**Product:** a removable folding boarding ladder for a boat's transom

**Who and why**
- Swimmers and divers climb back aboard wearing fins. Between swims the owner wants a clear transom and a small bundle in a locker.

**Use**
- Carries one person of 160 kg with gear, standing on one foot anywhere on a tread. It must not fold under a climber.
- A finned foot gets on and off a tread without being lifted over anything.
- Room for each foot: at least 115 mm wide and 40 mm front to back.
- Treads evenly spaced, 240 to 300 mm apart; the lowest at least 650 mm below the top of the mount.
- One movement opens or folds all treads. Opening, folding and locking take at most 50 N by hand, and no tools.
- If the boat drifts off with the ladder down, it swings up by at least 90 degrees.

**Stowing**
- Locker slot: 1,200 x 180 x 100 mm.
- At most 7.5 kg, mount included.

**Fit to the boat**
- Flat pad of 65 x 100 mm; four M8 or 5/16 in bolts, 44.5 mm apart across and 70 mm up.
- Transoms from plumb to 20 degrees of rake, top overhanging. The ladder stands about 5 to 10 degrees off plumb, foot outward.

**Environment**
- Salt water, sand, sun.

**Business**
- 2,000 a year, middle of the market: cost matters, but after strength and corrosion.
- The maker is a stainless marine-hardware shop. It can pay for one plastic mould, and its welding is done by hand.

**Design reasoning**

**What the climber does to the ladder**

I design for 1,780 N (181 kg), which leaves some margin over the 160 kg asked. The reference case puts it on the middle of one tread, 113 mm from the centre. With rises of at most 300 mm up to the top of the mount and the lowest tread 650 mm down, three steps are needed.

**1. A central spine with open-ended treads**

Side rails would stand in the way of a fin. Rails far enough apart for two feet also can't enter a slot 180 mm wide unless they collapse. So the treads stick out from a central spine, 188 mm to each side. That leaves about 145 mm of flat tread for the left foot and 130 mm for the right, where the hub curves down to the tread. Each tread is 45 mm front to back.

A telescoping spine would be shorter when stowed, but its sliding fits would collect sand. The full-length spine folds to at most about 1,145 mm, including the fittings at its head, which the locker takes.

**2. Two loops and three cranks fold everything at once**

Six separately hinged treads would need six movements. Instead the spine is two U-bent tubes side by side, and each step is one piece that pivots on both. The steps are equal parallel cranks, so turning one turns all three.

- The second pivot lies 40 mm to the right of the first and 40 mm lower. A 90 degree turn puts it 40 mm higher, still 40 mm to the right. Had the pivots been level, the turn would bring the loops into line, and they would collide.
- Each step's treads are staggered by 40 mm in height. Folded, the treads stand upright, and neighbours overlap because the 267 mm pitch is less than the 376 mm span. At 39.2 mm thick they pass with 0.8 mm to spare. Warp and wet nylon's swelling can use that up, so the first mouldings must be measured soaked, and the crown lowered if they touch.
- A lug on each step fills the gap between the loops at both ends of the turn and is the stop. Midway the gap is wider.
- The left treads hang inside the long loop when folded, so its legs are 945 mm against 859 mm for the short one.

Six wave springs of about 130 N hold the steps by friction: 6 x 130 N x 9.7 mm x 2 faces x 0.25 = 3.8 Nm.

**3. A pivot that keeps bending off the pin**

The near pivot takes 1,780 x (113 + 20) / 40 = 5.9 kN down, and the far one 4.1 kN up. Across the hub that is about 45 Nm. An 8.7 mm pin alone would see 45,000 / 65 = 690 MPa, and a much thicker pin would cut away the 22.2 mm tube.

So a 16 x 3.5 mm sleeve is clamped between the legs. It can take the whole moment at 45,000 / 362 = 124 MPa, against a yield of 205 MPa for plain 316. The pin is left mainly with shear, and the plastic hub turns on the sleeve.

The loops' wall is 1.65 mm, as 2 mm would add 0.6 kg and miss the weight limit. The pin bears mainly on the inner wall of each leg. The full 1,780 N at 170 mm out puts 1,780 x (170 + 20) / 40 = 8,455 N on the near pivot, so each wall sees 8,455 / 2 / (8.7 x 1.65) = 295 MPa. I allow 1.5 times yield in bearing, 308 MPa.

**4. The socket is the lock**

A latch on the linkage would be one more thing to forget. Instead each loop ends in a cast flange with half a T-shaped foot. The halves meet only when the steps are open, and two tapered keys join them. The T drops into a pocket behind a slotted steel plate.

An 8 mm class pin crosses both feet, so neither loop can rise. It carries 4,100 / 49 = 84 MPa in shear. A drop cam at its tip and a spring under its knob keep it in. The pin can be forgotten too: what slot and keys then hold under a climber must be worked out, or the socket given a catch that closes by itself.

The price is that the steps must be opened before the ladder goes into the socket.

**5. One swivel for rake and for kick-up**

Each loop hangs on a 26 mm trunnion. A climber's weight swings the spine toward the boat until a stop block meets a shoulder on the flange. The block's hole is off centre, and the head plate has three holes for its bolt. Together they give nine usable settings about 5 degrees apart, from -9 to 31 degrees to the face plate. The other way the spine is free for 110 degrees.

The lowest step hangs 753 mm below the swivel, so at 11 degrees the load is 144 mm out:

- Stops: 1,780 x 0.144 / 2 / 0.033 = 3.9 kN each.
- Socket: 1,780 x 0.23 = 410 Nm, about 6 kN at the foot's toe and heel.

The outer settings are for raked transoms, not for more lean.

**6. Materials for salt water**

Loops, plates and pivot pins are 316. Flanges and lock pin are duplex stainless 2205, dearer but yielding above 400 MPa; under a foot at a tread's end, plain 316 would yield in the flanges' blades and reach its limit in the pin. Steps and spacer block are PA6-GF30. The swivels' thrust washers are acetal. A climber presses the swivels' disc springs flat, so these are 17-7 PH; it pits sooner than 316, so they are greased.

**Making**

- Loops: sawn, mandrel bent to one radius of 36.5 mm, drilled in a jig after welding, polished. One bent tube needs no weld at the bottom.
- Head plates: sawn from flat bar with mitres that nest between the legs, drilled in one set-up, TIG welded.
- Flanges: investment cast, because foot, blade, trunnion and keys are one shape; solution annealed, as cast duplex must be; working holes drilled.
- Steps: the one mould. It draws along the pivots, with four slides for the grip pads.
- Spacer block: milled from plate, as it is too thick to mould soundly.
- Face plate, stop blocks, drop cam, thrust washers: laser cut; load-bearing holes drilled.
- Pivot pins: cold headed, drilled and tapped. Sleeves: sawn tube. Lock pin: turned.
- Bought: screws, nuts, washers, springs, tube plugs, snap ring, split ring, the cam's spring pin, lanyard.

**Assembly**

1. Screw the face plate to the spacer block.
2. Weld a head plate into each loop and finish the loop; then fit plugs, stop block, thrust washer, flange, disc spring and swivel bolt.
3. Put two sleeves, wave springs and shim washers into each step.
4. Slide the steps between the long loop's legs; fit three pins and screws.
5. Bring the short loop over the hubs; fit the other three.
6. Fit the pull ring, spring, washer, snap ring and drop cam to the lock pin.
7. Lower the ladder into the socket and push the lock pin through.

**Check against the brief**

| Target | Verdict |
|---|---|
| 160 kg anywhere on a tread | Met by sums for flanges, lock pin, sleeves and the pins' bearing on the tubes; the rest is to be tested. At 170 mm out, 1,570 N puts 7.5 kN on the near pivot, and I estimate about 220 MPa in the flange's blade: above plain 316's yield, but well under the duplex's 400 MPa. In the lock pin, the far pivot's lift of 1,570 x (170 - 20) / 40 = 5,900 N makes 5,900 / 49 = 120 MPa, already 316's limit in shear; duplex takes 0.58 x 400 = 230 MPa. The sleeve sees 124 x 7.5 / 5.9 = 158 MPa, under its 205 MPa. A proof load of the full 1,780 N at 170 mm must still clear the other parts, first of all the steps and the tubes' sections beside the pivot holes. |
| Doesn't fold under a climber | Met by the pinned feet, subject to that proof load; open if the pin is left out |
| Fins | Met: open tread ends |
| Foot room 115 x 40 mm | Met: about 130 x 45 mm on the right, the narrower side |
| Spacing 240 to 300 mm | Met on each side: 267 mm. Missed for alternating feet, which rise 227 and 307 mm in turn; folding needs the 40 mm stagger. Will the buyer accept it? |
| Lowest tread 650 mm down | Met: about 730 mm left, 770 mm right |
| One movement, 50 N | Turning and locking met by sums: (3.8 + 1.8) Nm / 0.168 m = 33 N at a left tread's tip, the shorter lever; the lock pin's spring reaches 16.5 N. Missed for the lift: lifting the ladder out of the socket before folding takes its weight, about 66 N. Either 1.7 kg must come off, or the buyer must exempt the lift |
| Swings up 90 degrees | Travel met: 110 degrees. How far the water's drag carries it is to be tested; a hand brings it fully back. Drag alone won't reach 90 degrees: that ends above level, and it only pulls aft. Is free travel enough for the buyer? |
| Locker 1,200 x 180 x 100 mm | Met: about 1,110 x 160 x 79 mm with the swivels on their stops at the outermost setting; about 1,145 mm long with both kicked up |
| 7.5 kg | Met at nominal sizes only, and barely: about 7.45 kg, with 316 at 8.0 g/cm3 and duplex at 7.8. The tubes alone weigh 3.2 kg, and the head plates are thick because they are plain 316. With a 2 mm wall the tubes would weigh 3.2 x 127 / 107 = 3.8 kg, and the ladder about 8.1 kg. The margin is only 0.05 kg, which a tube wall 2% over size uses up, so the first ladder must be weighed, and thinner head plates of duplex worked out to win margin. |
| Pad and bolts | Met: 63.5 x 95 mm, holes 8.7 mm at 44.5 x 70 mm |
| Rake 0 to 20 degrees, 5 to 10 off plumb | Met: the spacer takes up 4.5 degrees, the stop blocks the rest. Set at 1 degree, the ladder stands 1 + 4.5 = 5.5 off plumb at no rake; set at 21, 21 + 4.5 - 20 = 5.5 at full rake |
| Salt, sand, sun | To be tested with salt water and sand, on soaked and sun-aged steps, as water and sun weaken PA6; friction that holds the steps drops by about half when wet, to 1.9 Nm against about 1.3 Nm from the short loop's weight when folded |
| Cost | Not costed; castings, mould and hand welding must be priced for 2,000 a year before release |

design.py (build123d, millimetres) builds the pieces and their assembly, and ends with product, the parts list, where each made piece names the folder of its shop programs. Its other words: bodies: what moves as one, the first standing still; joins: how the copies of a body hold; joints: a tree, each at 0 in the pose drawn; after: joints that move first; holds_by: the pair that keeps a setting, or hand, or load; stops: copies that meet at the end of a range; loops: pins that close a linkage; springs: their two ends; cables: drawn only; order: each copy with the way it comes from, and how far; show: about six seconds of the product at work; stands: false if it is held, hung or bolted down; mounted: what a wall, door or bench holds; comes_out: pulls right out; in_place: wound, tied or threaded where it sits; carries: the load of its use; yearly: how many are made in a year; spec: the ratings, loads, sizes and flows of such a product.

FILE: design.py
"""Folding-step boarding ladder. +x points away from the boat, -y is the climber's left."""
from math import acos, cos, degrees, radians, sin, sqrt, tan

from build123d import *


# The rated 1780 N on the middle of one tread pulls one loop down with 5.9 kN and lifts the other with 4.1 kN.
# Keys between the feet cancel those opposed moments: 410 Nm reaches the socket, 6 kN at toe and heel if one foot takes it all.
# The spine is set 5 to 10 degrees off plumb whatever the transom's rake; at 11 degrees each stop bolt takes 4 kN and each swivel 7 kN.

# Spine
LEAN, KICK, FOLD = 11, 110, 90  # climbing angle, kick-up, turn of the steps
TUBE_D, BEND_R = 22.2, 36.5  # 7/8 in tube; the legs of a loop are two radii apart
TUBE_WALL, DRAIN_D = 1.65, 3  # a 2 mm wall would add 0.6 kg
LONG_LEG, SHORT_LEG = 945, 859
STEPS, STEP_PITCH, FIRST_PIVOT = 3, 267, 237
CRANK = 20  # a pivot lies this far beside, and above or below, the middle of its step
DIMPLE_D, DIMPLE_DEPTH, CSK_D = 26, 2.5, 13.44  # seat of an ISO 10642 M6 head
PILOT_HOLE = 6  # in the front wall; it flares to the pivot's hole as the dimple is pressed
PIVOT_D, PIVOT_HOLE, PIVOT_L, PIVOT_LEAD = 8.7, 8.9, 88.5, 1.5
PAN_D, PAN_H, KEY, KEY_DEPTH = 14, 4, 5, 2.5  # the pivot pin's head
PIVOT_THREAD, PIVOT_CORE, PIVOT_TAP, PIVOT_DRILL, PIVOT_MOUTH = 6, 5, 10, 13, 6.4  # the thread ends inside the front leg, short of the wall that bears the pin
PIVOT_SCREW_L = 12
SLEEVE_D, SLEEVE_WALL = 16, 3.5
WAVE_BORE, WAVE_D, WAVE_FREE = 17, 22, 4.5
HUB_WASHER = (17, 24, 1.5)  # DIN 988: bore, outside, thickness
DISH_FLOOR, DISH_RIM = 23, 30  # the wave spring's seat in the hub runs out gently
CAP_T = 2.5
PLUG_SHANK, PLUG_L, PLUG_WALL, PLUG_FINS, FIN_PITCH, FIN_GRIP = 15, 14, 1.5, 3, 4, 0.03  # the fins as fitted; free they are 0.7 over the bore

# Step
STEP_W, TREAD_H, RIB = 45, 35, 2
CROWN, STEP_WALL = 2.1, 2  # a low crown on a thin wall keeps the sections under 6 mm
TIP, TIP_R = 188, 7
TIP_DOME, TIP_WALL = 75, 1.7  # a fuller dome leaves a lump that no core reaches
HUB_START, HUB_R, THROAT_R = -5, 38, 14
CELLS, CELL_PITCH, FIRST_RIB, CELL_R = 8, 17, 45, 2.2
WEB, HUB_WEB, TIE, BOSS_D, STEP_BORE, DRAFT = 2.8, 4, 2.6, 23.5, 16.3, 0.6
BLEND_R = 4  # between a boss and the lug
LUG, LUG_END, LUG_R, LUG_HOLE, LUG_HOLE_PITCH = 18, 47, 1.5, 5.8, 7.4
PAD_ROWS, PADS, PAD_PITCH, ROW_PITCH, FIRST_PAD, PAD_R = 5, 8, 16, 8, 55, 2.5
GROOVE_W, GROOVE_DEPTH = 1.4, 1

# Head
HEAD_H, HEAD_T, SWIVEL_DROP = 82.5, 8, 38  # 3 1/4 in flat bar
BEAD_R, RIPPLES = 3.2, 24
STOP_R, STOP_STEP, HEAD_HOLE = 33, 20, 8.1
STOP_SIDE, STOP_T, STOP_OFFSET = 22, 5, (4.3, 1.45)  # the stop block, and its hole from its middle
STOP_BOLT, SWIVEL_BOLT = (8, 12, 6, 9, 13), (10, 10, 8, 13, 16)  # shoulder and length, thread and length, head
LOW_HEAD, SWIVEL_BORE = 3, 10.8
TRUNNION_D, TRUNNION_BORE, TRUNNION_PLAY, SEAT_DEPTH = 26, 17, 0.3, 4.5
DISC_SPRING, DISC_FREE, DISC_FITTED, DISC_SEAT = (10.2, 23, 1.25), 1.9, 1.5, 24.4
THRUST_T, BLADE_H, BLADE_GAP = 1, 63.5, 0.5
NOSE_R, HORN_R, SHOULDER, ROOT_R, CAST_R = 21.5, 38.5, 42, 3, 0.6
FOOT_W, FOOT_T, FOOT_H, FOOT_PLAY, SIDE_PLAY = 15.5, 17, 90, 0.3, 0.5
LEAD, LEAD_L, TOE_RELIEF, KEEL_L = 3, 8, 1, 8
PEG_W, PEG_L, PEG_H, PEG_TAPER, PEG_PLAY, PEG_BACK, PEG_DROPS = 8, 17, 4.5, 12, 0.1, 7.5, (15, 62)

# Socket
PLATE_W, PLATE_H, PLATE_T, PLATE_X, PLATE_TOP = 63.5, 95, 10, -67.5, 30
BOLT_DX, BOLT_DY, BOLT_HOLE = 44.5, 70, 8.7  # for M8 or 5/16-18 transom bolts with heads up to 6 high
# These short screws keep plate and block together as sold. The installer supplies the through-bolts and backing plate for his transom.
UPPER_L, LOWER_L = 50, 55
BLOCK_T, WEDGE = 29, 4.5  # at the top; degrees
FLARE, FLARE_L = 2, 4  # the mouths of slot and pocket
MOUNT_WASHER, SEAT_D, SEAT_SINK = (8.4, 15, 1.6), 15.5, 2

# Lock pin
PIN_D, PIN_BACK, PIN_DROP = 7.9, 6.3, 31
FOOT_HOLE, PIN_HOLE = 8.3, 9.2  # the block's hole clears the snap ring, and the pin bears on the steel feet
KNOB_D, KNOB_L, KNOB_EDGE, RING_HOLE = 9.5, 6, 0.5, 3.4
SNAP_BORE, SNAP_WIRE, SNAP_GROOVE, SNAP_GAP = 7.2, 0.8, 1, 1.5  # a DIN 7993 ring just beyond the washer
RING_R, RING_WIRE, RING_PITCH, RING_TURNS, RING_SWING, PIN_TURN = 9, 1.2, 1.25, 1.9, 40, 25
SPRING_L, SPRING_FREE, SPRING_WIRE, SPRING_SMALL, SPRING_LARGE, SPRING_COILS = 15.5, 24, 1, 9, 14, 6
PIN_WASHER = (8, 15, 2)  # ISO 8738: bore, outside, thickness
CAM_L, CAM_W, CAM_T, CAM_OFFSET, CAM_HOLE, PIN_NOSE, PIN_LEAD, PUSH = 22, 7.5, 1.5, 3.5, 2.7, 4.5, 1, 8
AXLE_HOLE, AXLE_L, AXLE_WALL = 2.5, 6, 0.5  # for an ISO 8752 spring pin
EYE_R, EYE_WIRE, EYE_TAIL, CORD_D = 4, 2.8, 9, 1.8

UP = (Align.CENTER, Align.CENTER, Align.MIN)
DOWN = (Align.CENTER, Align.CENTER, Align.MAX)
TUBE_R, BORE_R = TUBE_D / 2, TUBE_D / 2 - TUBE_WALL
SLEEVE_END = BEND_R - TUBE_R
WAVE_FITTED = SLEEVE_END - STEP_W / 2  # between a hub and the washer on its rear leg
WAVE_SEAT = HUB_WASHER[2] - STEP_W / 2  # the hub is dished by the washer's thickness
CROWN_X = BEND_R + TUBE_R  # the outside of a leg
HEAD_Y = CRANK - TUBE_R  # a head plate's inner face is flush with its legs: all three lie flat in the welding jig
HEAD_HALF = CROWN_X - sqrt(2) * TUBE_R  # mitres of 45 degrees from here touch both legs
BLADE_T = HEAD_Y - THRUST_T - BLADE_GAP
SWIVEL_Y = HEAD_Y + SEAT_DEPTH - SWIVEL_BOLT[1]  # under the swivel bolt's head
STOP_HOLES = [(STOP_R * sin(radians(k * STOP_STEP)), -STOP_R * cos(radians(k * STOP_STEP))) for k in (-1, 0, 1)]
SOCKET_X = PLATE_X - PLATE_T  # the joint between face plate and block
TOE_X = SOCKET_X - FOOT_PLAY
SLOT_R = BLADE_GAP + BLADE_T + SIDE_PLAY
POCKET_W, POCKET_T = 2 * (FOOT_W + SIDE_PLAY), FOOT_T + 2 * FOOT_PLAY
PIN_X, PIN_Z = SOCKET_X - PIN_BACK, PLATE_TOP - PIN_DROP
STAND_OFF = SPRING_L + PIN_WASHER[2]  # from under the knob to the block
SNAP_Z, GRIP = STAND_OFF + SNAP_GAP, STAND_OFF + PLATE_W + CAM_W / 2  # to the ring's groove, and to the cam's axle
SLIT_L, SLIT_W = PIN_NOSE + CAM_L / 2 - CAM_OFFSET + 1, CAM_T + 0.3
LONG_PIVOTS = [-FIRST_PIVOT - k * STEP_PITCH for k in range(STEPS)]
SHORT_PIVOTS = [z - 2 * CRANK for z in LONG_PIVOTS]
BOSSES = [(-CRANK, CRANK), (CRANK, -CRANK)]
BOLTS = [(x * BOLT_DX / 2, (y * BOLT_DY - PLATE_H) / 2) for y in (1, -1) for x in (-1, 1)]
TREAD_FACES = [Pos(0, -s * CRANK) * Rot(0, 0, 90 - 90 * s) * Rot(flip, 0, 0) for s in (1, -1) for flip in (0, 180)]  # undersides


def turned(*outline):
    """A solid of revolution about z, from its (radius, z) corners."""
    with BuildPart() as solid:
        with BuildSketch(Plane.XZ):
            Polygon(*outline, align=None)
        revolve(axis=Axis.Z)
    return solid.part


def dimple(sink):
    """The punch that forms a dimple; sunk by one wall, it gives the dimple's inside."""
    rim, seat = CSK_D / 2 + 0.4 * sink, DIMPLE_DEPTH + sink
    return turned((0, 1), (DIMPLE_D / 2, 1), (DIMPLE_D / 2, -sink), (rim, -seat), (0, -seat - rim))


def make_loop(leg, pivots, dimpled):
    with BuildLine(Plane.XZ) as path:
        Line((BEND_R, 0), (BEND_R, -leg))
        ThreePointArc((BEND_R, -leg), (0, -leg - BEND_R), (-BEND_R, -leg))
        Line((-BEND_R, -leg), (-BEND_R, 0))
    seats = [Plane((CROWN_X, 0, z), z_dir=(1, 0, 0)) for z in pivots]

    def rod(radius, sink):
        with BuildPart() as solid:
            with BuildSketch(Plane.XY.shift_origin((BEND_R, 0, 0))):
                Circle(radius)
            sweep(path=path.line)
            if dimpled:
                with Locations(*seats):
                    add(dimple(sink), mode=Mode.SUBTRACT)
        return solid.part

    with BuildPart() as loop:
        add(rod(TUBE_R, 0))
        add(rod(BORE_R, TUBE_WALL), mode=Mode.SUBTRACT)
        with Locations(*seats):
            Hole((PIVOT_HOLE if dimpled else PILOT_HOLE) / 2, TUBE_R)
        with Locations(*[seat.offset(-TUBE_R) for seat in seats]):
            Cylinder(PIVOT_HOLE / 2, 2 * CROWN_X, align=DOWN, mode=Mode.SUBTRACT)
        with Locations((0, 0, -leg - BEND_R)):
            Cylinder(DRAIN_D / 2, TUBE_D, align=DOWN, mode=Mode.SUBTRACT)
    return loop.part


def make_long_loop(dimpled=True):
    return make_loop(LONG_LEG, LONG_PIVOTS, dimpled)


def make_short_loop(dimpled=True):
    return make_loop(SHORT_LEG, SHORT_PIVOTS, dimpled)


def make_head_plate():
    """Its top face is the inner one, with the seat of the flange's trunnion. The mitres nest between the legs, and are welded on both sides."""
    with BuildPart() as plate:
        with BuildSketch(Plane.XZ.offset(-SWIVEL_DROP)):
            Polygon((-HEAD_HALF, HEAD_T), (HEAD_T - HEAD_HALF, 0), (HEAD_HALF - HEAD_T, 0), (HEAD_HALF, HEAD_T), align=None)
        extrude(amount=HEAD_H, dir=(0, -1, 0))
        with Locations((0, 0, HEAD_T)):
            CounterBoreHole(HEAD_HOLE / 2, (TRUNNION_D + TRUNNION_PLAY) / 2, SEAT_DEPTH)
        with Locations(*STOP_HOLES):
            Hole(HEAD_HOLE / 2)
    return plate.part


def make_stop_block(drilled=True):
    """Its four sides lie at four distances from the bolt. They split the 20 degrees between the head plate's holes into steps of 5.
    It is turned, or turned over, so that one of the two nearer sides faces the swivel."""
    with BuildPart() as block:
        with BuildSketch():
            with Locations(-Vector(STOP_OFFSET)):
                RectangleRounded(STOP_SIDE, STOP_SIDE, 1.5)
        extrude(amount=STOP_T)
        if drilled:
            Hole(HEAD_HOLE / 2)
    return block.part


def make_thrust_washer():
    """The disc spring presses the blade on it with 1.9 kN, so that a swivel slips at about 10 Nm."""
    return make_washer(TRUNNION_D + 2 * CAST_R, 2 * NOSE_R, THRUST_T)


def step_edge(grow=0):
    """The top of the step: left tread, over the hub, down to the right tread."""
    top, turn = CRANK + TREAD_H / 2 + grow, degrees(acos(1 - 2 * CRANK / (HUB_R + THROAT_R)))
    with BuildLine() as edge:
        tread = Line((-TIP - 1, top), (HUB_START, top))
        hub = JernArc(tread @ 1, tread % 1, HUB_R + grow, -turn)
        throat = JernArc(hub @ 1, hub % 1, THROAT_R - grow, turn)
        Line(throat @ 1, (TIP + 1, top - 2 * CRANK))
    return edge.wire()


def step_outline(grow=0):
    top = step_edge(grow)
    bottom = top.rotate(Axis.Z, 180)
    with BuildSketch() as outline:
        with BuildLine():
            add([top, bottom])
            Line(top @ 0, bottom @ 1)
            Line(top @ 1, bottom @ 0)
        make_face()
    return outline.sketch


def crown(at, edge):
    """The section of a crowned face whose edges lie at that height, across the plane x = at."""
    with BuildSketch(Plane.YZ.offset(at)) as section:
        with BuildLine():
            arc = ThreePointArc((edge, -STEP_W / 2), (edge + CROWN, 0), (edge, STEP_W / 2))
            Polyline(arc @ 1, (edge - STEP_WALL, STEP_W / 2), (edge - STEP_WALL, -STEP_W / 2), arc @ 0)
        make_face()
    return section.sketch


def step_body():
    """The solid crank, crowned above and below, with domed tips."""
    with BuildPart() as body:
        extrude(step_outline(-STEP_WALL), STEP_W / 2, both=True)
        skin = sweep(crown(-TIP - 1, CRANK + TREAD_H / 2), step_edge(), mode=Mode.PRIVATE)
        with PolarLocations(0, 2):
            add(skin)
        dome = TIP - TIP_DOME
        with BuildPart(mode=Mode.PRIVATE) as beyond:
            with Locations((TIP, -CRANK), (-TIP, CRANK)):
                Box(STEP_W, 2 * STEP_W, 2 * STEP_W)
            with Locations((dome, -CRANK), (-dome, CRANK)):
                Sphere(TIP_DOME, rotation=(0, 0, 90), mode=Mode.SUBTRACT)
        add(beyond.part, mode=Mode.SUBTRACT)
        fillet([e for f in body.faces().filter_by(GeomType.SPHERE) for e in f.edges() if abs(e.center().Z) < STEP_W / 4], TIP_R)
    return body.part


def hub_pockets():
    """Cells between the hub's slanted ribs. A level tie takes the pull of a tread's top on past the throat, to the lug."""
    y = LUG / 2 + BLEND_R
    x = sqrt((BOSS_D / 2 + BLEND_R) ** 2 - (CRANK - y) ** 2) - CRANK
    with BuildSketch() as blend:  # a boss pulls on the lug along one arc, tangent to both
        Polygon(BOSSES[0], (x, 0), (x, y), align=None)
        with Locations((x, y)):
            Circle(BLEND_R, mode=Mode.SUBTRACT)
    with BuildSketch() as pockets:
        add(step_outline(-STEP_WALL))
        Rectangle(2 * FIRST_RIB - RIB, TIP, mode=Mode.INTERSECT)
        Rectangle(LUG, LUG, mode=Mode.SUBTRACT)
        Rectangle(RIB, TIP, rotation=45, mode=Mode.SUBTRACT)
        with Locations(*BOSSES):
            Circle(BOSS_D / 2, mode=Mode.SUBTRACT)
        with PolarLocations(0, 2):
            add(blend.sketch, mode=Mode.SUBTRACT)
        with Locations((0, 0), *BOSSES):
            Rectangle(RIB, TIP, rotation=-45, mode=Mode.SUBTRACT)
        Rectangle(TIP, TIE, mode=Mode.SUBTRACT)
        offset(amount=-0.7)
        offset(amount=0.7)
    return pockets.sketch


def tread_pockets():
    """Upright pockets along both treads."""
    with BuildSketch() as last:  # its outer side follows the tip
        with Locations((FIRST_RIB + (CELLS - 1) * CELL_PITCH + RIB / 2, 0)):
            Rectangle(TIP, TREAD_H - 2 * STEP_WALL, align=(Align.MIN, Align.CENTER))
        with Locations((TIP - TIP_DOME, 0)):
            Circle(sqrt(TIP_DOME**2 - STEP_W**2 / 4) - TIP_WALL, mode=Mode.INTERSECT)
        fillet(last.vertices(), CELL_R)
    with BuildSketch() as pockets:
        with PolarLocations(0, 2), Locations((0, -CRANK)):
            add(last.sketch)
            with Locations(*[(FIRST_RIB + (k + 0.5) * CELL_PITCH, 0) for k in range(CELLS - 1)]):
                RectangleRounded(CELL_PITCH - RIB, TREAD_H - 2 * STEP_WALL, CELL_R)
    return pockets.sketch


def grip_grooves():
    """The grooves round the staggered pads on top of a tread that lies along +x."""
    pads = [(FIRST_PAD + (k + row % 2 / 2) * PAD_PITCH, (row - PAD_ROWS // 2) * ROW_PITCH) for row in range(PAD_ROWS) for k in range(PADS)]
    floor = TREAD_H / 2 - GROOVE_DEPTH
    with BuildPart() as grooves:
        with BuildSketch(Plane.XZ.offset(-floor)):
            with Locations(*pads):
                RectangleRounded(PAD_PITCH + GROOVE_W, ROW_PITCH + GROOVE_W, PAD_R)
                RectangleRounded(PAD_PITCH - GROOVE_W, ROW_PITCH - GROOVE_W, PAD_R, mode=Mode.SUBTRACT)
        extrude(amount=-2 * CROWN)
        extrude(crown(0, floor), 2 * TIP, dir=(1, 0, 0), mode=Mode.SUBTRACT)
    return grooves.part


def make_step(grip=True):
    with BuildPart() as cores:
        for pockets, web in ((tread_pockets(), WEB), (hub_pockets(), HUB_WEB)):
            extrude(Pos(Z=STEP_W / 2) * pockets, (STEP_W - web) / 2, dir=(0, 0, -1), taper=DRAFT)
        with BuildSketch(Plane.XY.offset(LUG_END)):
            with GridLocations(LUG_HOLE_PITCH, LUG_HOLE_PITCH, 2, 2):
                Circle(LUG_HOLE / 2)
        extrude(amount=-LUG_END, taper=DRAFT)
    with BuildPart() as lug:  # it fills the gap between the loops when open and when folded, and is the stop
        with BuildSketch(Plane.XY.offset(STEP_W / 2)):
            RectangleRounded(LUG, LUG, LUG_R)
        extrude(amount=LUG_END - STEP_W / 2, taper=DRAFT)
    with BuildPart() as step:  # the rear is like the front, but for wave springs in place of the bosses
        add([step_body(), lug.part, lug.part.mirror()])
        with Locations(*BOSSES):
            Cylinder(WAVE_D / 2, SLEEVE_END, align=UP)
            Hole(STEP_BORE / 2)
            with Locations((0, 0, WAVE_SEAT)):
                Cone(DISH_RIM / 2, DISH_FLOOR / 2, HUB_WASHER[2], align=DOWN, mode=Mode.SUBTRACT)
        add([cores.part, cores.part.mirror()], mode=Mode.SUBTRACT)
        if grip:
            with Locations(*TREAD_FACES):
                add(grip_grooves(), mode=Mode.SUBTRACT)
    return step.part


def make_hub_sleeve():
    """A thick-walled tube, clamped between the legs. The nylon hub turns on it; it takes the bending, and hands the load to the pin beside the legs' walls."""
    return make_washer(SLEEVE_D - 2 * SLEEVE_WALL, SLEEVE_D, 2 * SLEEVE_END)


def pivot_pin_profile():
    rim, r = PAN_D / 2, PIVOT_D / 2
    return [(0, PAN_H), (rim - 1.5, PAN_H), (rim, PAN_H - 1.5), (rim, 0), (r, 0), (r, PIVOT_LEAD - PIVOT_L), (r - 0.6, -PIVOT_L), (0, -PIVOT_L)]


def make_pivot_pin():
    """A binding post with a tapered tip. It ends short of its screw's head, which seats in the dimple and draws the legs onto the sleeve."""
    with BuildPart() as pin:
        add(turned(*pivot_pin_profile()))
        with BuildSketch(Plane.XY.offset(PAN_H)):
            RegularPolygon(KEY / 2, 6, major_radius=False)
        extrude(amount=-KEY_DEPTH, mode=Mode.SUBTRACT)
        with Locations(Plane((0, 0, -PIVOT_L), z_dir=(0, 0, -1))):
            CounterSinkHole(PIVOT_THREAD / 2, PIVOT_MOUTH / 2, PIVOT_TAP, 90)
            Hole(PIVOT_CORE / 2, PIVOT_DRILL)
    return pin.part

def flange_body(drilled):
    """A blade with half of the T foot. The stop block runs round its nose, from a shoulder to a horn."""
    bottom, rear, front = PLATE_TOP - BLADE_H, -STOP_SIDE / 2 - STOP_OFFSET[0], STOP_SIDE / 2 - STOP_OFFSET[0]
    shoulder, crook = (Vector(rear, y).rotate(Axis.Z, LEAN) for y in (-SHOULDER, 0))
    with BuildSketch() as horn:
        Circle(HORN_R)
        split(bisect_by=Plane.XZ.offset(-PLATE_TOP))
        split(bisect_by=Plane.YZ.rotated((0, 0, LEAN + KICK)).offset(front))
    with BuildPart() as flange:
        with Locations((TOE_X, PLATE_TOP)):  # the foot
            Box(FOOT_T, FOOT_H, FOOT_W - BLADE_GAP, align=(Align.MAX, Align.MAX, Align.MIN))
        sole = flange.faces().sort_by(Axis.Y)[0]
        chamfer(sole.edges().sort_by(Axis.Z)[1:], LEAD, LEAD_L, reference=sole)
        top = flange.faces().sort_by(Axis.Y)[-1]  # the toe is relieved, so that it bears beside the upper bolts
        chamfer(top.edges().sort_by(Axis.X)[-1], TOE_RELIEF, LEAD_L, reference=top)
        with BuildSketch() as blade:  # nose and shoulder
            Polygon((TOE_X - TOE_RELIEF, bottom), (PLATE_X, bottom), shoulder, crook, (0, PLATE_TOP), (TOE_X - TOE_RELIEF, PLATE_TOP), align=None)
            Circle(NOSE_R)
            add(horn.sketch)
            fillet([v for v in blade.vertices() if abs(Vector(v).length - NOSE_R) < 0.01 and abs(v.Y) > 1], ROOT_R)
        extrude(amount=BLADE_T)
        fillet([e for e in flange.edges().filter_by_position(Axis.Z, BLADE_T, BLADE_T) if max((e @ 0).X, (e @ 1).X) < SOCKET_X and e.length > 2 * TOE_RELIEF], SIDE_PLAY)
        with BuildSketch(Plane.YZ.offset(TOE_X)):  # a round keel stands in the end of the face plate's slot
            with Locations((bottom, -BLADE_GAP)):
                Circle(SLOT_R)
            Rectangle(2 * PLATE_H, BLADE_T, align=(Align.CENTER, Align.MIN), mode=Mode.INTERSECT)
        extrude(amount=KEEL_L)
        with Locations((0, 0, BLADE_T)):  # the trunnion carries the swivel's shear
            Cylinder(TRUNNION_D / 2, THRUST_T + SEAT_DEPTH - TRUNNION_PLAY, align=UP)
        fillet(flange.edges(Select.LAST).sort_by(Axis.Z)[0], CAST_R)
        with Locations((0, 0, BLADE_T + THRUST_T)):
            Cylinder(TRUNNION_BORE / 2, SEAT_DEPTH, align=UP, mode=Mode.SUBTRACT)
        fillet(flange.edges(Select.LAST).sort_by(Axis.Z)[0], CAST_R)
        Cylinder(DISC_SEAT / 2, SWIVEL_Y + DISC_FITTED - BLADE_GAP, align=UP, mode=Mode.SUBTRACT)
        fillet(flange.edges(Select.LAST).sort_by(Axis.Z)[-1], CAST_R)
        if drilled:
            Hole(SWIVEL_BORE / 2)
            with Locations((PIN_X, PIN_Z)):
                Hole(FOOT_HOLE / 2)
    return flange.part


def keys(play=0, run_in=0):
    """Two tapered keys that lie along the spine, so that they slide home as the steps open and make one T of the feet."""
    with BuildPart() as pair:
        with BuildSketch():
            with Locations(*[Location((TOE_X - PEG_BACK, PLATE_TOP - drop), LEAN) for drop in PEG_DROPS]), Locations((0, run_in / 3)):
                RectangleRounded(PEG_W + 2 * play, PEG_L + run_in, 2)
        extrude(amount=PEG_H + 3 * play, taper=PEG_TAPER)
        fillet(pair.edges().group_by(Axis.Z)[-1], CAST_R)
    return pair.part


def make_left_flange(drilled=True):
    with BuildPart() as flange:
        add(flange_body(drilled))
        with Locations((0, 0, -2 * BLADE_GAP)):
            add(keys(PEG_PLAY, run_in=PEG_H), mode=Mode.SUBTRACT)
    return flange.part

def make_right_flange(drilled=True):
    with BuildPart() as flange:
        add(flange_body(drilled).mirror())
        add(keys())
        fillet(flange.edges(Select.LAST).group_by(Axis.Z)[0], CAST_R)
    return flange.part


def flared(width):
    """The mouth of a slot that opens at y = 0."""
    with BuildSketch() as mouth:
        Polygon((-width / 2 - FLARE, 0), (-width / 2, -FLARE_L), (width / 2, -FLARE_L), (width / 2 + FLARE, 0), align=None)
    return mouth.sketch


def make_face_plate(drilled=True):
    with BuildPart() as plate:
        with BuildSketch():
            Rectangle(PLATE_W, PLATE_H, align=(Align.CENTER, Align.MAX))
            SlotCenterToCenter(2 * BLADE_H, 2 * SLOT_R, rotation=90, mode=Mode.SUBTRACT)
            add(flared(2 * SLOT_R), mode=Mode.SUBTRACT)
        extrude(amount=PLATE_T)
        if drilled:
            with Locations(*BOLTS):
                Hole(BOLT_HOLE / 2)
    return plate.part


def seat_depth(y):
    """From the block's front to the flat under a washer."""
    return round(BLOCK_T - (y + SEAT_D / 2) * tan(radians(WEDGE)) - SEAT_SINK, 1)


def make_spacer_block():
    """Solid, so that it bears the bolts and the feet's heels, and lies on the transom all round each bolt. The pocket drains through its open bottom."""
    with BuildPart() as block:
        Box(PLATE_W, PLATE_H, 2 * BLOCK_T, align=(Align.CENTER, Align.MAX, Align.MAX))
        split(bisect_by=Plane((0, 0, -BLOCK_T), z_dir=(0, -tan(radians(WEDGE)), 1)))
        with BuildSketch():
            Rectangle(POCKET_W, PLATE_H, align=(Align.CENTER, Align.MAX))
            add(flared(POCKET_W))
        extrude(amount=-POCKET_T, mode=Mode.SUBTRACT)
        with Locations(*BOLTS):
            Hole(BOLT_HOLE / 2)
        with Locations(*[(x, y, -seat_depth(y)) for x, y in BOLTS]):  # on the boat these seats hold the sealant
            Cylinder(SEAT_D / 2, BLOCK_T, align=DOWN, mode=Mode.SUBTRACT)
        with Locations(Plane((0, -PIN_DROP, -PIN_BACK), z_dir=(1, 0, 0))):
            Hole(PIN_HOLE / 2)
    return block.part


def make_lock_pin():
    """From under the knob along +z: a groove for the ring that keeps washer and spring on, and a slit for the drop cam."""
    tip, r, knob = GRIP + PIN_NOSE, PIN_D / 2, KNOB_D / 2
    with BuildPart() as pin:
        add(turned((0, -KNOB_L), (knob - KNOB_EDGE, -KNOB_L), (knob, KNOB_EDGE - KNOB_L), (knob, 0), (r, 0), (r, tip - PIN_LEAD), (r - PIN_LEAD, tip), (0, tip)))
        with Locations((0, 0, SNAP_Z)):
            add(make_washer(SNAP_BORE, KNOB_D, SNAP_GROOVE), mode=Mode.SUBTRACT)
        with Locations((0, 0, tip)):
            Box(SLIT_W, KNOB_D, SLIT_L, align=DOWN, mode=Mode.SUBTRACT)
        with Locations(Plane((0, 0, GRIP), z_dir=(1, 0, 0))):
            Hole(AXLE_HOLE / 2)
        with Locations(Plane((0, 0, -KNOB_L / 2), z_dir=(0, 1, 0))):
            Hole(RING_HOLE / 2)
    return pin.part


def make_drop_cam():
    with BuildPart() as cam:
        with BuildSketch():
            with Locations((CAM_OFFSET, 0)):
                RectangleRounded(CAM_L, CAM_W, CAM_T)
            Circle(CAM_HOLE / 2, mode=Mode.SUBTRACT)
        extrude(amount=CAM_T)
    return cam.part


# Bought parts
def make_pull_ring():
    """A split ring."""
    with BuildPart() as ring:
        with BuildLine() as coil:
            Helix(RING_PITCH, RING_TURNS * RING_PITCH, RING_R, center=(0, 0, -RING_TURNS * RING_PITCH / 2))
        with BuildSketch(Plane(coil.line @ 0, z_dir=coil.line % 0)):
            Circle(RING_WIRE / 2)
        sweep(is_frenet=True)
    return ring.part


def make_tube_plug():
    shank, crest = PLUG_SHANK / 2, BORE_R + FIN_GRIP
    with BuildPart() as plug:
        add(turned((0, CAP_T + 0.3), (TUBE_R, CAP_T - 0.2), (TUBE_R, 0), (shank, 0), (shank, -PLUG_L), (0, -PLUG_L)))
        fillet(plug.edges().filter_by(GeomType.CIRCLE).sort_by(Axis.Z)[-1], 1)
        with Locations(*[(0, 0, -2.5 - k * FIN_PITCH) for k in range(PLUG_FINS)]):
            add(turned((0, 0.6), (crest, 0), (crest, -0.8), (shank, -1.4), (0, -1.4)))
        Cylinder(shank - PLUG_WALL, PLUG_L, align=DOWN, mode=Mode.SUBTRACT)
    return plug.part


def make_weld_bead():
    """The rippled fillet between a head plate's outer face and a leg, from the leg's top down."""
    pitch, leg_y = HEAD_H / RIPPLES, TUBE_R - HEAD_T
    ripples = [(BEAD_R - dip, -(k + dip) * pitch) for k in range(RIPPLES) for dip in (0, 0.35)]
    with BuildPart() as bead:
        add(turned((0, 0), *ripples, (BEAD_R, -HEAD_H), (0, -HEAD_H)))
        with BuildSketch():
            with Locations((TUBE_R, leg_y)):
                Circle(TUBE_R)
            toe = HEAD_HALF - HEAD_T - SLEEVE_END
            Polygon((-HEAD_T, 0), (-HEAD_T, -HEAD_T), (toe + HEAD_T, -HEAD_T), (toe, 0), align=None)
        extrude(amount=-HEAD_H, mode=Mode.SUBTRACT)
    return bead.part


def make_pin_spring():
    """Conical, with a flat half turn at each end."""
    def point(turns):
        rise = min(max((turns - 0.5) / (SPRING_COILS - 1), 0), 1)
        r = (SPRING_SMALL + (SPRING_LARGE - SPRING_SMALL) * rise) / 2
        return r * cos(radians(360 * turns)), r * sin(radians(360 * turns)), SPRING_WIRE / 2 + (SPRING_L - SPRING_WIRE) * rise

    with BuildPart() as spring:
        with BuildLine() as coil:
            Spline([point(k / 8) for k in range(8 * SPRING_COILS + 1)])
        with BuildSketch(Plane(coil.line @ 0, z_dir=coil.line % 0)):
            Circle(SPRING_WIRE / 2)
        sweep(is_frenet=True)
    return spring.part


def make_snap_ring():
    with BuildPart() as ring:
        with BuildSketch(Plane.XZ), Locations(((SNAP_BORE + SNAP_WIRE) / 2, 0)):
            Circle(SNAP_WIRE / 2)
        revolve(axis=Axis.Z, revolution_arc=330)
    return ring.part


def make_lanyard_eye():
    with BuildPart() as eye:
        Torus(EYE_R, EYE_WIRE / 2)
        with Locations(Plane.YZ.offset(EYE_R)):
            Cone(EYE_WIRE / 2 - 0.2, CORD_D / 2, EYE_TAIL - EYE_R, align=UP)
    return eye.part


def make_cam_axle():
    return make_washer(AXLE_HOLE - 2 * AXLE_WALL, AXLE_HOLE + 0.05, AXLE_L)


def make_washer(bore, outside, thick):
    return turned((bore / 2, 0), (outside / 2, 0), (outside / 2, thick), (bore / 2, thick))


def make_wave_spring():
    """Seated on a flat washer, it presses the hub on the front leg with 130 N. The six hold the steps open or folded against the short loop's weight."""
    return make_washer(WAVE_BORE, WAVE_D, WAVE_FITTED)


def make_disc_spring():
    """As fitted, with its inner edge on z = 0."""
    bore, outside, thick = DISC_SPRING
    return turned((bore / 2, 0), (outside / 2, DISC_FITTED - thick), (outside / 2, DISC_FITTED), (bore / 2, thick))


def make_shoulder_screw(shoulder, length, d, thread, head):
    with BuildPart() as screw:
        Cylinder(head / 2, LOW_HEAD, align=UP)
        Cylinder(shoulder / 2, length, align=DOWN)
        Cylinder(d / 2, length + thread, align=DOWN)
        with BuildSketch(Plane.XY.offset(LOW_HEAD)):
            RegularPolygon(shoulder / 4, 6, major_radius=False)
        extrude(amount=0.5 - LOW_HEAD, mode=Mode.SUBTRACT)
    return screw.part


def make_lock_nut(d, flats, high, collar):
    with BuildPart() as nut:
        with BuildSketch():
            RegularPolygon(flats / 2, 6, major_radius=False)
        extrude(amount=high)
        add(turned((0, 0), (flats / 2, 0), (0.6 * flats, 0.7), (0.6 * flats, high - 0.7), (flats / 2, high), (0, high)), mode=Mode.INTERSECT)
        with Locations((0, 0, high)):
            Cone(0.47 * flats, 0.4 * flats, collar, align=UP)
        Hole(d / 2)
    return nut.part


def make_countersunk_screw(d, length, head, key):
    with BuildPart() as screw:
        add(turned((0, 0), (head / 2, 0), (d / 2, (d - head) / 2), (d / 2, 0.1 * d - length), (0.4 * d, -length), (0, -length)))
        with BuildSketch():
            RegularPolygon(key / 2, 6, major_radius=False)
        extrude(amount=-0.44 * d, mode=Mode.SUBTRACT)
    return screw.part


def make_mount_screw(length, d=8, head=13, high=5):
    """ISO 7048, with a cross recess."""
    with BuildPart() as screw:
        Cylinder(head / 2, high, align=UP)
        fillet(screw.edges().sort_by(Axis.Z)[-1], high / 2)
        Cylinder(d / 2, length, align=DOWN)
        with Locations((0, 0, high)), PolarLocations(0, 2, 0, 180):
            Box(d - 1, 1.4, 3, align=DOWN, mode=Mode.SUBTRACT)
    return screw.part


# Places: the swivel axis, the top of the spine, the socket's joint face, the lock pin and what hangs on it
FORWARD, LEFT, RIGHT, FLIP = Plane.YZ.location, Rot(90, 0, 0), Rot(-90, 0, 0), Rot(180, 0, 0)
swivel = Pos(0, 0, (LONG_LEG - SWIVEL_DROP) * cos(radians(LEAN)) + CROWN_X)
head = swivel * Rot(0, -LEAN, 0)
spine = head * Pos(0, 0, SWIVEL_DROP)
socket = swivel * Pos(SOCKET_X, 0, PLATE_TOP) * FORWARD
lock = swivel * Pos(PIN_X, -PLATE_W / 2 - STAND_OFF, PIN_Z) * RIGHT * Rot(0, 0, PIN_TURN)
axle = lock * Pos(0, 0, GRIP) * FORWARD
ring = lock * Pos(0, 0, -KNOB_L / 2) * Rot(0, RING_SWING, 0) * Pos(0, 0, 0.7 - RING_R) * Rot(0, 90, 0)
eye = Plane((ring * Pos(RING_R, 0)).position, x_dir=(4, 0, -3), z_dir=(3, -2, 4)).location
pivots = [spine * Pos(0, y, z) * FORWARD for y, heights in ((-CRANK, LONG_PIVOTS), (CRANK, SHORT_PIVOTS)) for z in heights]

if __name__ == "__main__":
    step, plug, head_plate, bead = make_step(), make_tube_plug(), make_head_plate(), make_weld_bead()
    pivot_pin, sleeve, wave_spring, hub_washer = make_pivot_pin(), make_hub_sleeve(), make_wave_spring(), make_washer(*HUB_WASHER)
    thrust_washer, disc_spring, stop_block = make_thrust_washer(), make_disc_spring(), make_stop_block()
    nut_8, nut_6, mount_washer = make_lock_nut(8, 13, 6.8, 2.4), make_lock_nut(6, 10, 5.2, 1.8), make_washer(*MOUNT_WASHER)
    swivel_bolt, stop_bolt = make_shoulder_screw(*SWIVEL_BOLT), make_shoulder_screw(*STOP_BOLT)
    pivot_screw, upper_screw, lower_screw = make_countersunk_screw(6, PIVOT_SCREW_L, CSK_D, 4), make_mount_screw(UPPER_L), make_mount_screw(LOWER_L)
    assembly = Compound(children=[
        socket * make_spacer_block(),  # Spacer block-1
        socket * make_face_plate(),  # Face plate-1
        *[socket * Pos(x, y, PLATE_T) * upper_screw for x, y in BOLTS[:2]],  # Upper screw
        *[socket * Pos(x, y, PLATE_T) * lower_screw for x, y in BOLTS[2:]],  # Lower screw
        *[socket * Pos(x, y, -seat_depth(y)) * FLIP * mount_washer for x, y in BOLTS],  # Mount washer
        *[socket * Pos(x, y, -seat_depth(y) - MOUNT_WASHER[2]) * FLIP * nut_8 for x, y in BOLTS],  # Mount nut
        spine * Pos(0, -CRANK) * make_long_loop(),  # Long loop-1
        spine * Pos(0, CRANK) * make_short_loop(),  # Short loop-1
        *[head * Rot(0, 0, turn) * LEFT * Pos(0, 0, -HEAD_Y - HEAD_T) * head_plate for turn in (180, 0)],  # Head plate
        *[spine * Rot(0, 0, turn) * end * Pos(SLEEVE_END, HEAD_Y + HEAD_T) * bead for turn in (180, 0) for end in (Pos(), Pos(0, 0, -HEAD_H) * Rot(0, 180, 0))],  # Weld bead
        *[spine * Pos(x, y) * plug for y in (-CRANK, CRANK) for x in (-BEND_R, BEND_R)],  # Tube plug
        swivel * LEFT * Pos(0, 0, BLADE_GAP) * make_left_flange(),  # Left flange-1
        swivel * LEFT * Pos(0, 0, -BLADE_GAP) * make_right_flange(),  # Right flange-1
        *[head * side * Pos(0, 0, SWIVEL_Y) * FLIP * swivel_bolt for side in (LEFT, RIGHT)],  # Swivel bolt
        *[head * side * Pos(0, 0, SWIVEL_Y) * disc_spring for side in (LEFT, RIGHT)],  # Disc spring
        *[head * side * Pos(0, 0, HEAD_Y - THRUST_T) * thrust_washer for side in (LEFT, RIGHT)],  # Thrust washer
        *[head * side * Pos(0, 0, HEAD_Y + HEAD_T) * nut_8 for side in (LEFT, RIGHT)],  # Swivel nut
        *[head * LEFT * Pos(0, -STOP_R, z) * stop_block for z in (HEAD_Y - STOP_T, -HEAD_Y)],  # Stop block
        *[head * Pos(0, 0, -STOP_R) * side * Pos(0, 0, HEAD_Y - STOP_T) * FLIP * stop_bolt for side in (LEFT, RIGHT)],  # Stop bolt
        *[head * Pos(0, 0, -STOP_R) * side * Pos(0, 0, HEAD_Y + HEAD_T) * nut_6 for side in (LEFT, RIGHT)],  # Stop nut
        *[spine * Pos(0, 0, z - CRANK) * FORWARD * step for z in LONG_PIVOTS],  # Step
        *[pivot * Pos(0, 0, -SLEEVE_END) * sleeve for pivot in pivots],  # Hub sleeve
        *[pivot * Pos(0, 0, WAVE_SEAT - WAVE_FITTED) * wave_spring for pivot in pivots],  # Wave spring
        *[pivot * Pos(0, 0, -SLEEVE_END) * hub_washer for pivot in pivots],  # Hub washer
        *[pivot * FLIP * Pos(0, 0, CROWN_X) * pivot_pin for pivot in pivots],  # Pivot pin
        *[pivot * Pos(0, 0, CROWN_X - DIMPLE_DEPTH) * pivot_screw for pivot in pivots],  # Pivot screw
        lock * make_lock_pin(),  # Lock pin-1
        lock * make_pin_spring(),  # Pin spring-1
        lock * Pos(0, 0, SPRING_L) * make_washer(*PIN_WASHER),  # Spring washer-1
        lock * Pos(0, 0, SNAP_Z + SNAP_GROOVE / 2) * make_snap_ring(),  # Snap ring-1
        axle * Pos(0, 0, -CAM_T / 2) * make_drop_cam(),  # Drop cam-1
        axle * Pos(0, 0, -AXLE_L / 2) * make_cam_axle(),  # Cam axle-1
        ring * make_pull_ring(),  # Pull ring-1
        eye * make_lanyard_eye(),  # Lanyard eye-1
    ])


def made(name, material="stainless steel 316", finish="stainless steel", **more):
    return {name: {"folder": name.lower().replace(" ", "_"), "material": material, "finish": finish, **more}}


def bought(name, part, finish="stainless steel", **more):
    return {name: {"bought": part, "finish": finish, **more}}


def male(d, pitch, start, end):
    return [{"male": True, "d": d, "pitch": pitch, "from": [0, 0, start], "to": [0, 0, end]}]


def shoulder_screw(name, shoulder, length, d, thread, head, pitch):
    return bought(name, f"low-head shoulder screw {shoulder} x {length}, M{d}, A4-70", material="stainless steel 316", threads=male(d, pitch, -length, -length - thread))


def copies(*names, n):
    return [f"{name}-{k}" for name in names for k in n]


def at(place, *point):
    return (place * Pos(*point)).position if point else place.position


def put(*names, way, travel):
    return {"put": list(names), "from": way, "travel": travel}


X, Y, Z = Vector(1, 0, 0), Vector(0, 1, 0), Vector(0, 0, 1)
AHEAD, ALONG = Plane(spine).x_dir, Plane(spine).z_dir
LIFT, DRAW = 110, PLATE_W + CAM_L
UNPINNED = {"cam": 90, "draw": DRAW}
LIFTED = {**UNPINNED, "lift": LIFT}
UNKEYED = {**LIFTED, "fold": FOLD / 2}
HEAD_PARTS = ["Head plate", "Stop block", "Stop bolt", "Stop nut", "Thrust washer", "Disc spring", "Swivel bolt", "Swivel nut"]
PIVOT_PARTS = ["Pivot pin", "Pivot screw", "Hub sleeve", "Wave spring", "Hub washer"]


def loop_steps(loop, n, out):
    """One loop with its head: the plate is TIG welded in before anything else goes on."""
    return [
        {"put": [loop]},
        put(f"Head plate-{n}", way=-out, travel=20),
        put(*copies("Weld bead", n=(2 * n - 1, 2 * n)), way=ALONG, travel=HEAD_H + 10),
        put(*copies("Tube plug", n=(2 * n - 1, 2 * n)), way=ALONG, travel=20),
        put(f"Stop block-{n}", way=-out, travel=15),
        put(f"Stop bolt-{n}", way=-out, travel=25),
        put(f"Stop nut-{n}", way=out, travel=15),
        put(f"Thrust washer-{n}", way=-out, travel=15),
        put("Left flange-1" if n == 1 else "Right flange-1", way=-out, travel=30),
        put(f"Disc spring-{n}", way=-out, travel=15),
        put(f"Swivel bolt-{n}", way=-out, travel=30),
        put(f"Swivel nut-{n}", way=out, travel=15),
    ]


def hub_steps(n):
    return [{"put": [f"Step-{n}"]}, *(put(*copies(name, n=[n, n + STEPS]), way=-AHEAD, travel=2 * LUG_END) for name in ("Hub sleeve", "Wave spring", "Hub washer"))]


def pivot_steps(n):
    return [put(*copies("Pivot pin", n=n), way=-AHEAD, travel=100), put(*copies("Pivot screw", n=n), way=AHEAD, travel=25)]


product = {
    "name": "Folding-step boarding ladder",
    "yearly": 2000,

    "pieces": {
        **made("Long loop", finish="polished stainless steel"),
        **made("Short loop", finish="polished stainless steel"),
        **made("Head plate"),
        **made("Face plate"),
        **made("Left flange", "duplex stainless steel 2205"),
        **made("Right flange", "duplex stainless steel 2205"),
        **made("Stop block"),
        **made("Pivot pin"),
        **made("Hub sleeve"),
        **made("Lock pin", "duplex stainless steel 2205"),
        **made("Drop cam"),
        **made("Thrust washer", "acetal (POM)", "black plastic"),
        **made("Step", "PA6-GF30", "black plastic"),
        **made("Spacer block", "PA6-GF30", "#3c484c plastic"),
        **bought("Weld bead", "ER316L filler rod, laid as a TIG fillet", material="stainless steel 316"),
        **bought("Tube plug", "ribbed tube insert for 7/8 in tube", "black plastic", material="LDPE"),
        # Screws and nuts are of class A4-70
        **bought("Pivot screw", f"ISO10642 M6x{PIVOT_SCREW_L}"),  # with a nylon locking patch
        **bought("Wave spring", f"crest-to-crest wave spring {WAVE_D} x {WAVE_BORE} with shim ends, free height {WAVE_FREE}, 80 N/mm", material="stainless steel 316"),
        **bought("Hub washer", "DIN 988 shim washer {} x {} x {}".format(*HUB_WASHER), material="stainless steel 316"),
        **shoulder_screw("Swivel bolt", *SWIVEL_BOLT, pitch=1.25),
        **bought("Disc spring", "DIN 2093 disc spring {1} x {0} x {2}, free height {3}, 17-7 PH, preset".format(*DISC_SPRING, DISC_FREE), material="stainless spring steel 301"),
        **bought("Swivel nut", "ISO7040 M8"),
        **shoulder_screw("Stop bolt", *STOP_BOLT, pitch=1),
        **bought("Stop nut", "ISO7040 M6"),
        **bought("Upper screw", f"ISO 7048 cheese head screw M8x{UPPER_L}", material="stainless steel 316", threads=male(8, 1.25, 0, -UPPER_L)),
        **bought("Lower screw", f"ISO 7048 cheese head screw M8x{LOWER_L}", material="stainless steel 316", threads=male(8, 1.25, 0, -LOWER_L)),
        **bought("Mount washer", "ISO 7092 small washer M8", material="stainless steel 316"),
        **bought("Mount nut", "ISO7040 M8"),
        **bought("Cam axle", f"ISO 8752 spring pin {AXLE_HOLE}x{AXLE_L}", material="stainless spring steel 301"),
        **bought("Spring washer", "ISO 8738 clevis pin washer 8", material="stainless steel 316"),
        **bought("Snap ring", "DIN 7993 wire snap ring A8", material="stainless steel 316"),
        **bought("Pull ring", "split ring 19 mm", material="stainless steel 316"),
        **bought("Pin spring", f"conical compression spring, wire {SPRING_WIRE}, free length {SPRING_FREE}, 1 N/mm", material="stainless spring steel 301"),
        **bought("Lanyard eye", "nylon lanyard 1.8 x 250 with moulded eye", "black plastic", material="PA6"),
    },
    "bodies": {
        "socket": ["Spacer block-1", "Face plate-1"],
        "left flange": ["Left flange-1"],
        "right flange": ["Right flange-1"],
        "long loop": ["Long loop-1", *copies(*HEAD_PARTS, n=[1]), *copies("Tube plug", "Weld bead", n=[1, 2]), *copies(*PIVOT_PARTS, n=[1, 2, 3])],
        "short loop": ["Short loop-1", *copies(*HEAD_PARTS, n=[2]), *copies("Tube plug", "Weld bead", n=[3, 4]), *copies(*PIVOT_PARTS, n=[4, 5, 6])],
        **{f"step {n}": [f"Step-{n}"] for n in (1, 2, 3)},
        "spring washer": ["Spring washer-1", "Pin spring-1"],  # as the pin is drawn, the spring moves the washer on against the snap ring
        "lock pin": ["Lock pin-1", "Snap ring-1", "Cam axle-1", "Pull ring-1", "Lanyard eye-1"],  # ring and eye dangle
        "drop cam": ["Drop cam-1"],
    },
    "joins": [
        ["Head plate-1", "Long loop-1", "weld"],
        ["Head plate-2", "Short loop-1", "weld"],
        *[[f"Weld bead-{n}", "Head plate-1" if n < 3 else "Head plate-2", "weld"] for n in (1, 2, 3, 4)],
        *[[f"Tube plug-{n}", "Long loop-1" if n < 3 else "Short loop-1", "press"] for n in (1, 2, 3, 4)],
        ["Cam axle-1", "Lock pin-1", "press"],
        ["Pull ring-1", "Lock pin-1", "linked"],
        ["Lanyard eye-1", "Pull ring-1", "linked"],
    ],

    "joints": [
        {"name": "draw", "type": "slide", "on": "socket", "moves": "spring washer", "at": at(lock), "axis": -Y, "range": [0, DRAW], "comes_out": True, "after": {"cam": 90}},
        # The finger ends the push; the spring goes solid 1.5 mm further on
        {"name": "push", "type": "slide", "on": "spring washer", "moves": "lock pin", "at": at(lock), "axis": Y, "range": [0, PUSH]},
        # The cam's long end leads through the holes, and drops by its weight beyond the block.
        {"name": "cam", "type": "hinge", "on": "lock pin", "moves": "drop cam", "at": at(axle), "axis": Plane(axle).z_dir, "range": [-40, 220], "holds_by": ["Drop cam-1", "Spacer block-1"], "after": {"push": PUSH}},
        {"name": "lift", "type": "slide", "on": "socket", "moves": "left flange", "at": at(socket), "axis": Z, "range": [0, LIFT], "comes_out": True, "holds_by": "hand", "after": UNPINNED},
        # Friction keeps the flanges on their stops while the ladder is handled. Drag of about 35 N at the lowest step kicks it up, and a hand brings it back.
        {"name": "kick", "type": "hinge", "on": "left flange", "moves": "long loop", "at": at(swivel, 0, -HEAD_Y, 0), "axis": -Y, "range": [0, KICK], "holds_by": ["Disc spring-1", "Left flange-1"], "after": UNKEYED},
        {"name": "fold", "type": "hinge", "on": "long loop", "moves": "step 1", "at": at(pivots[0]), "axis": AHEAD, "range": [0, FOLD], "holds_by": ["Wave spring-1", "Step-1"], "after": LIFTED},
        *[{"name": f"step {n}", "type": "hinge", "on": "long loop", "moves": f"step {n}", "at": at(pivots[n - 1]), "axis": AHEAD} for n in (2, 3)],
        {"name": "coupler", "type": "hinge", "on": "step 1", "moves": "short loop", "at": at(pivots[3]), "axis": AHEAD},
        {"name": "right swivel", "type": "hinge", "on": "short loop", "moves": "right flange", "at": at(swivel, 0, HEAD_Y, 0), "axis": Y, "range": [0, KICK], "holds_by": ["Disc spring-2", "Right flange-1"], "after": UNKEYED},
    ],
    "loops": [{"between": [f"step {n}", "short loop"], "at": at(pivots[n + 2]), "axis": AHEAD} for n in (2, 3)],
    "stops": [
        *[{"joint": "fold", "at": end, "between": ["Step-1", "Short loop-1"]} for end in (0, FOLD)],
        *[{"joint": "kick", "at": end, "between": ["Stop block-1", "Left flange-1"]} for end in (0, KICK)],
        *[{"joint": "right swivel", "at": end, "between": ["Stop block-2", "Right flange-1"]} for end in (0, KICK)],
        {"joint": "lift", "at": 0, "between": ["Left flange-1", "Face plate-1"]},
        {"joint": "draw", "at": 0, "between": ["Spring washer-1", "Spacer block-1"]},
        {"joint": "push", "at": 0, "between": ["Drop cam-1", "Spacer block-1"]},
    ],
    "springs": [
        {"copy": "Pin spring-1", "from": ["lock pin", at(lock)], "to": ["spring washer", at(lock, 0, 0, SPRING_L)]},
        *[{"copy": f"Wave spring-{k + 1}", "from": ["long loop" if k < STEPS else "short loop", at(pivot, 0, 0, WAVE_SEAT - WAVE_FITTED)],
           "to": [f"step {k % STEPS + 1}", at(pivot, 0, 0, WAVE_SEAT)]} for k, pivot in enumerate(pivots)],
    ],
    "cables": [{"d": CORD_D, "finish": "black plastic", "through": [
        ["lock pin", at(eye, EYE_TAIL, 0, 0), Plane(eye).x_dir],
        ["long loop", at(spine, -10, -50, -100), [3, 1, -2]],
        ["long loop", at(spine, 20, -CRANK, -140), [4, 4, -3]],
        ["long loop", at(spine, 55, 23, -179), [4, 4, -3]],
    ]}],
    "order": [
        {"put": ["Spacer block-1"]},
        put("Face plate-1", way=X, travel=20),
        put(*copies("Upper screw", "Lower screw", n=[1, 2]), way=X, travel=60),
        put(*copies("Mount washer", n=[1, 2, 3, 4]), way=-X, travel=20),
        put(*copies("Mount nut", n=[1, 2, 3, 4]), way=-X, travel=20),
        {"group": "short loop", "steps": loop_steps("Short loop-1", 2, Y)},
        *[{"group": f"step {n}", "steps": hub_steps(n)} for n in (1, 2, 3)],
        {"group": "ladder", "steps": [
            *loop_steps("Long loop-1", 1, -Y),
            *[put(f"@step {n}", way=Y, travel=TIP + 20) for n in (1, 2, 3)],
            *pivot_steps([1, 2, 3]),
            put("@short loop", way=Y, travel=TIP + 20),
            *pivot_steps([4, 5, 6]),
        ]},
        put("@ladder", way=Z, travel=LIFT),
        {"group": "lock pin", "steps": [
            {"put": ["Lock pin-1"]},
            put("Lanyard eye-1", way=-Y, travel=20),
            {"put": ["Pull ring-1"], "in_place": "opened"},
            put("Pin spring-1", way=Y, travel=100),
            put("Spring washer-1", way=Y, travel=80),
            {"put": ["Snap ring-1"], "in_place": "opened"},
        ]},
        put("@lock pin", way=-Y, travel=DRAW),
        put("Drop cam-1", way=Y, travel=15),
        put("Cam axle-1", way=Plane(axle).z_dir, travel=10),
    ],
    "show": [
        {"move": {"kick": KICK, "right swivel": KICK}, "seconds": 1.2},
        {"move": {"kick": 0, "right swivel": 0}, "seconds": 1},
        {"move": {"push": PUSH}, "seconds": 0.2},
        {"move": {"cam": 90}, "seconds": 0.3},
        {"move": {"push": 0, "draw": DRAW}, "seconds": 0.5},
        {"move": {"lift": LIFT}, "seconds": 0.6},
        {"move": {"fold": FOLD}, "seconds": 1.3},
        {"move": {"fold": 0}, "seconds": 1},
        {"move": {"lift": 0}, "seconds": 0.5},
        {"move": {"draw": 0}, "seconds": 0.3},
        {"move": {"push": PUSH}, "seconds": 0.1},
        {"move": {"cam": 0}, "seconds": 0.2},
        {"move": {"push": 0}, "seconds": 0.1},
    ],
    "carries": [{"on": ["Step-3"], "newtons": 1780}],
    "spec": {
        "loads": [{"on": "Step-3", "newtons": 1780, "way": -Z, "at": at(spine, 0, s * TIP * 0.6, LONG_PIVOTS[-1] - CRANK - s * CRANK + TREAD_H / 2 + CROWN)} for s in (-1, 1)],
        "work": [{"drive": "fold", "by": "hand", "out": "step 3", "travel": FOLD}],
    },
    "stands": False,
    "mounted": ["Spacer block-1", *copies("Upper screw", "Lower screw", n=[1, 2])],
}
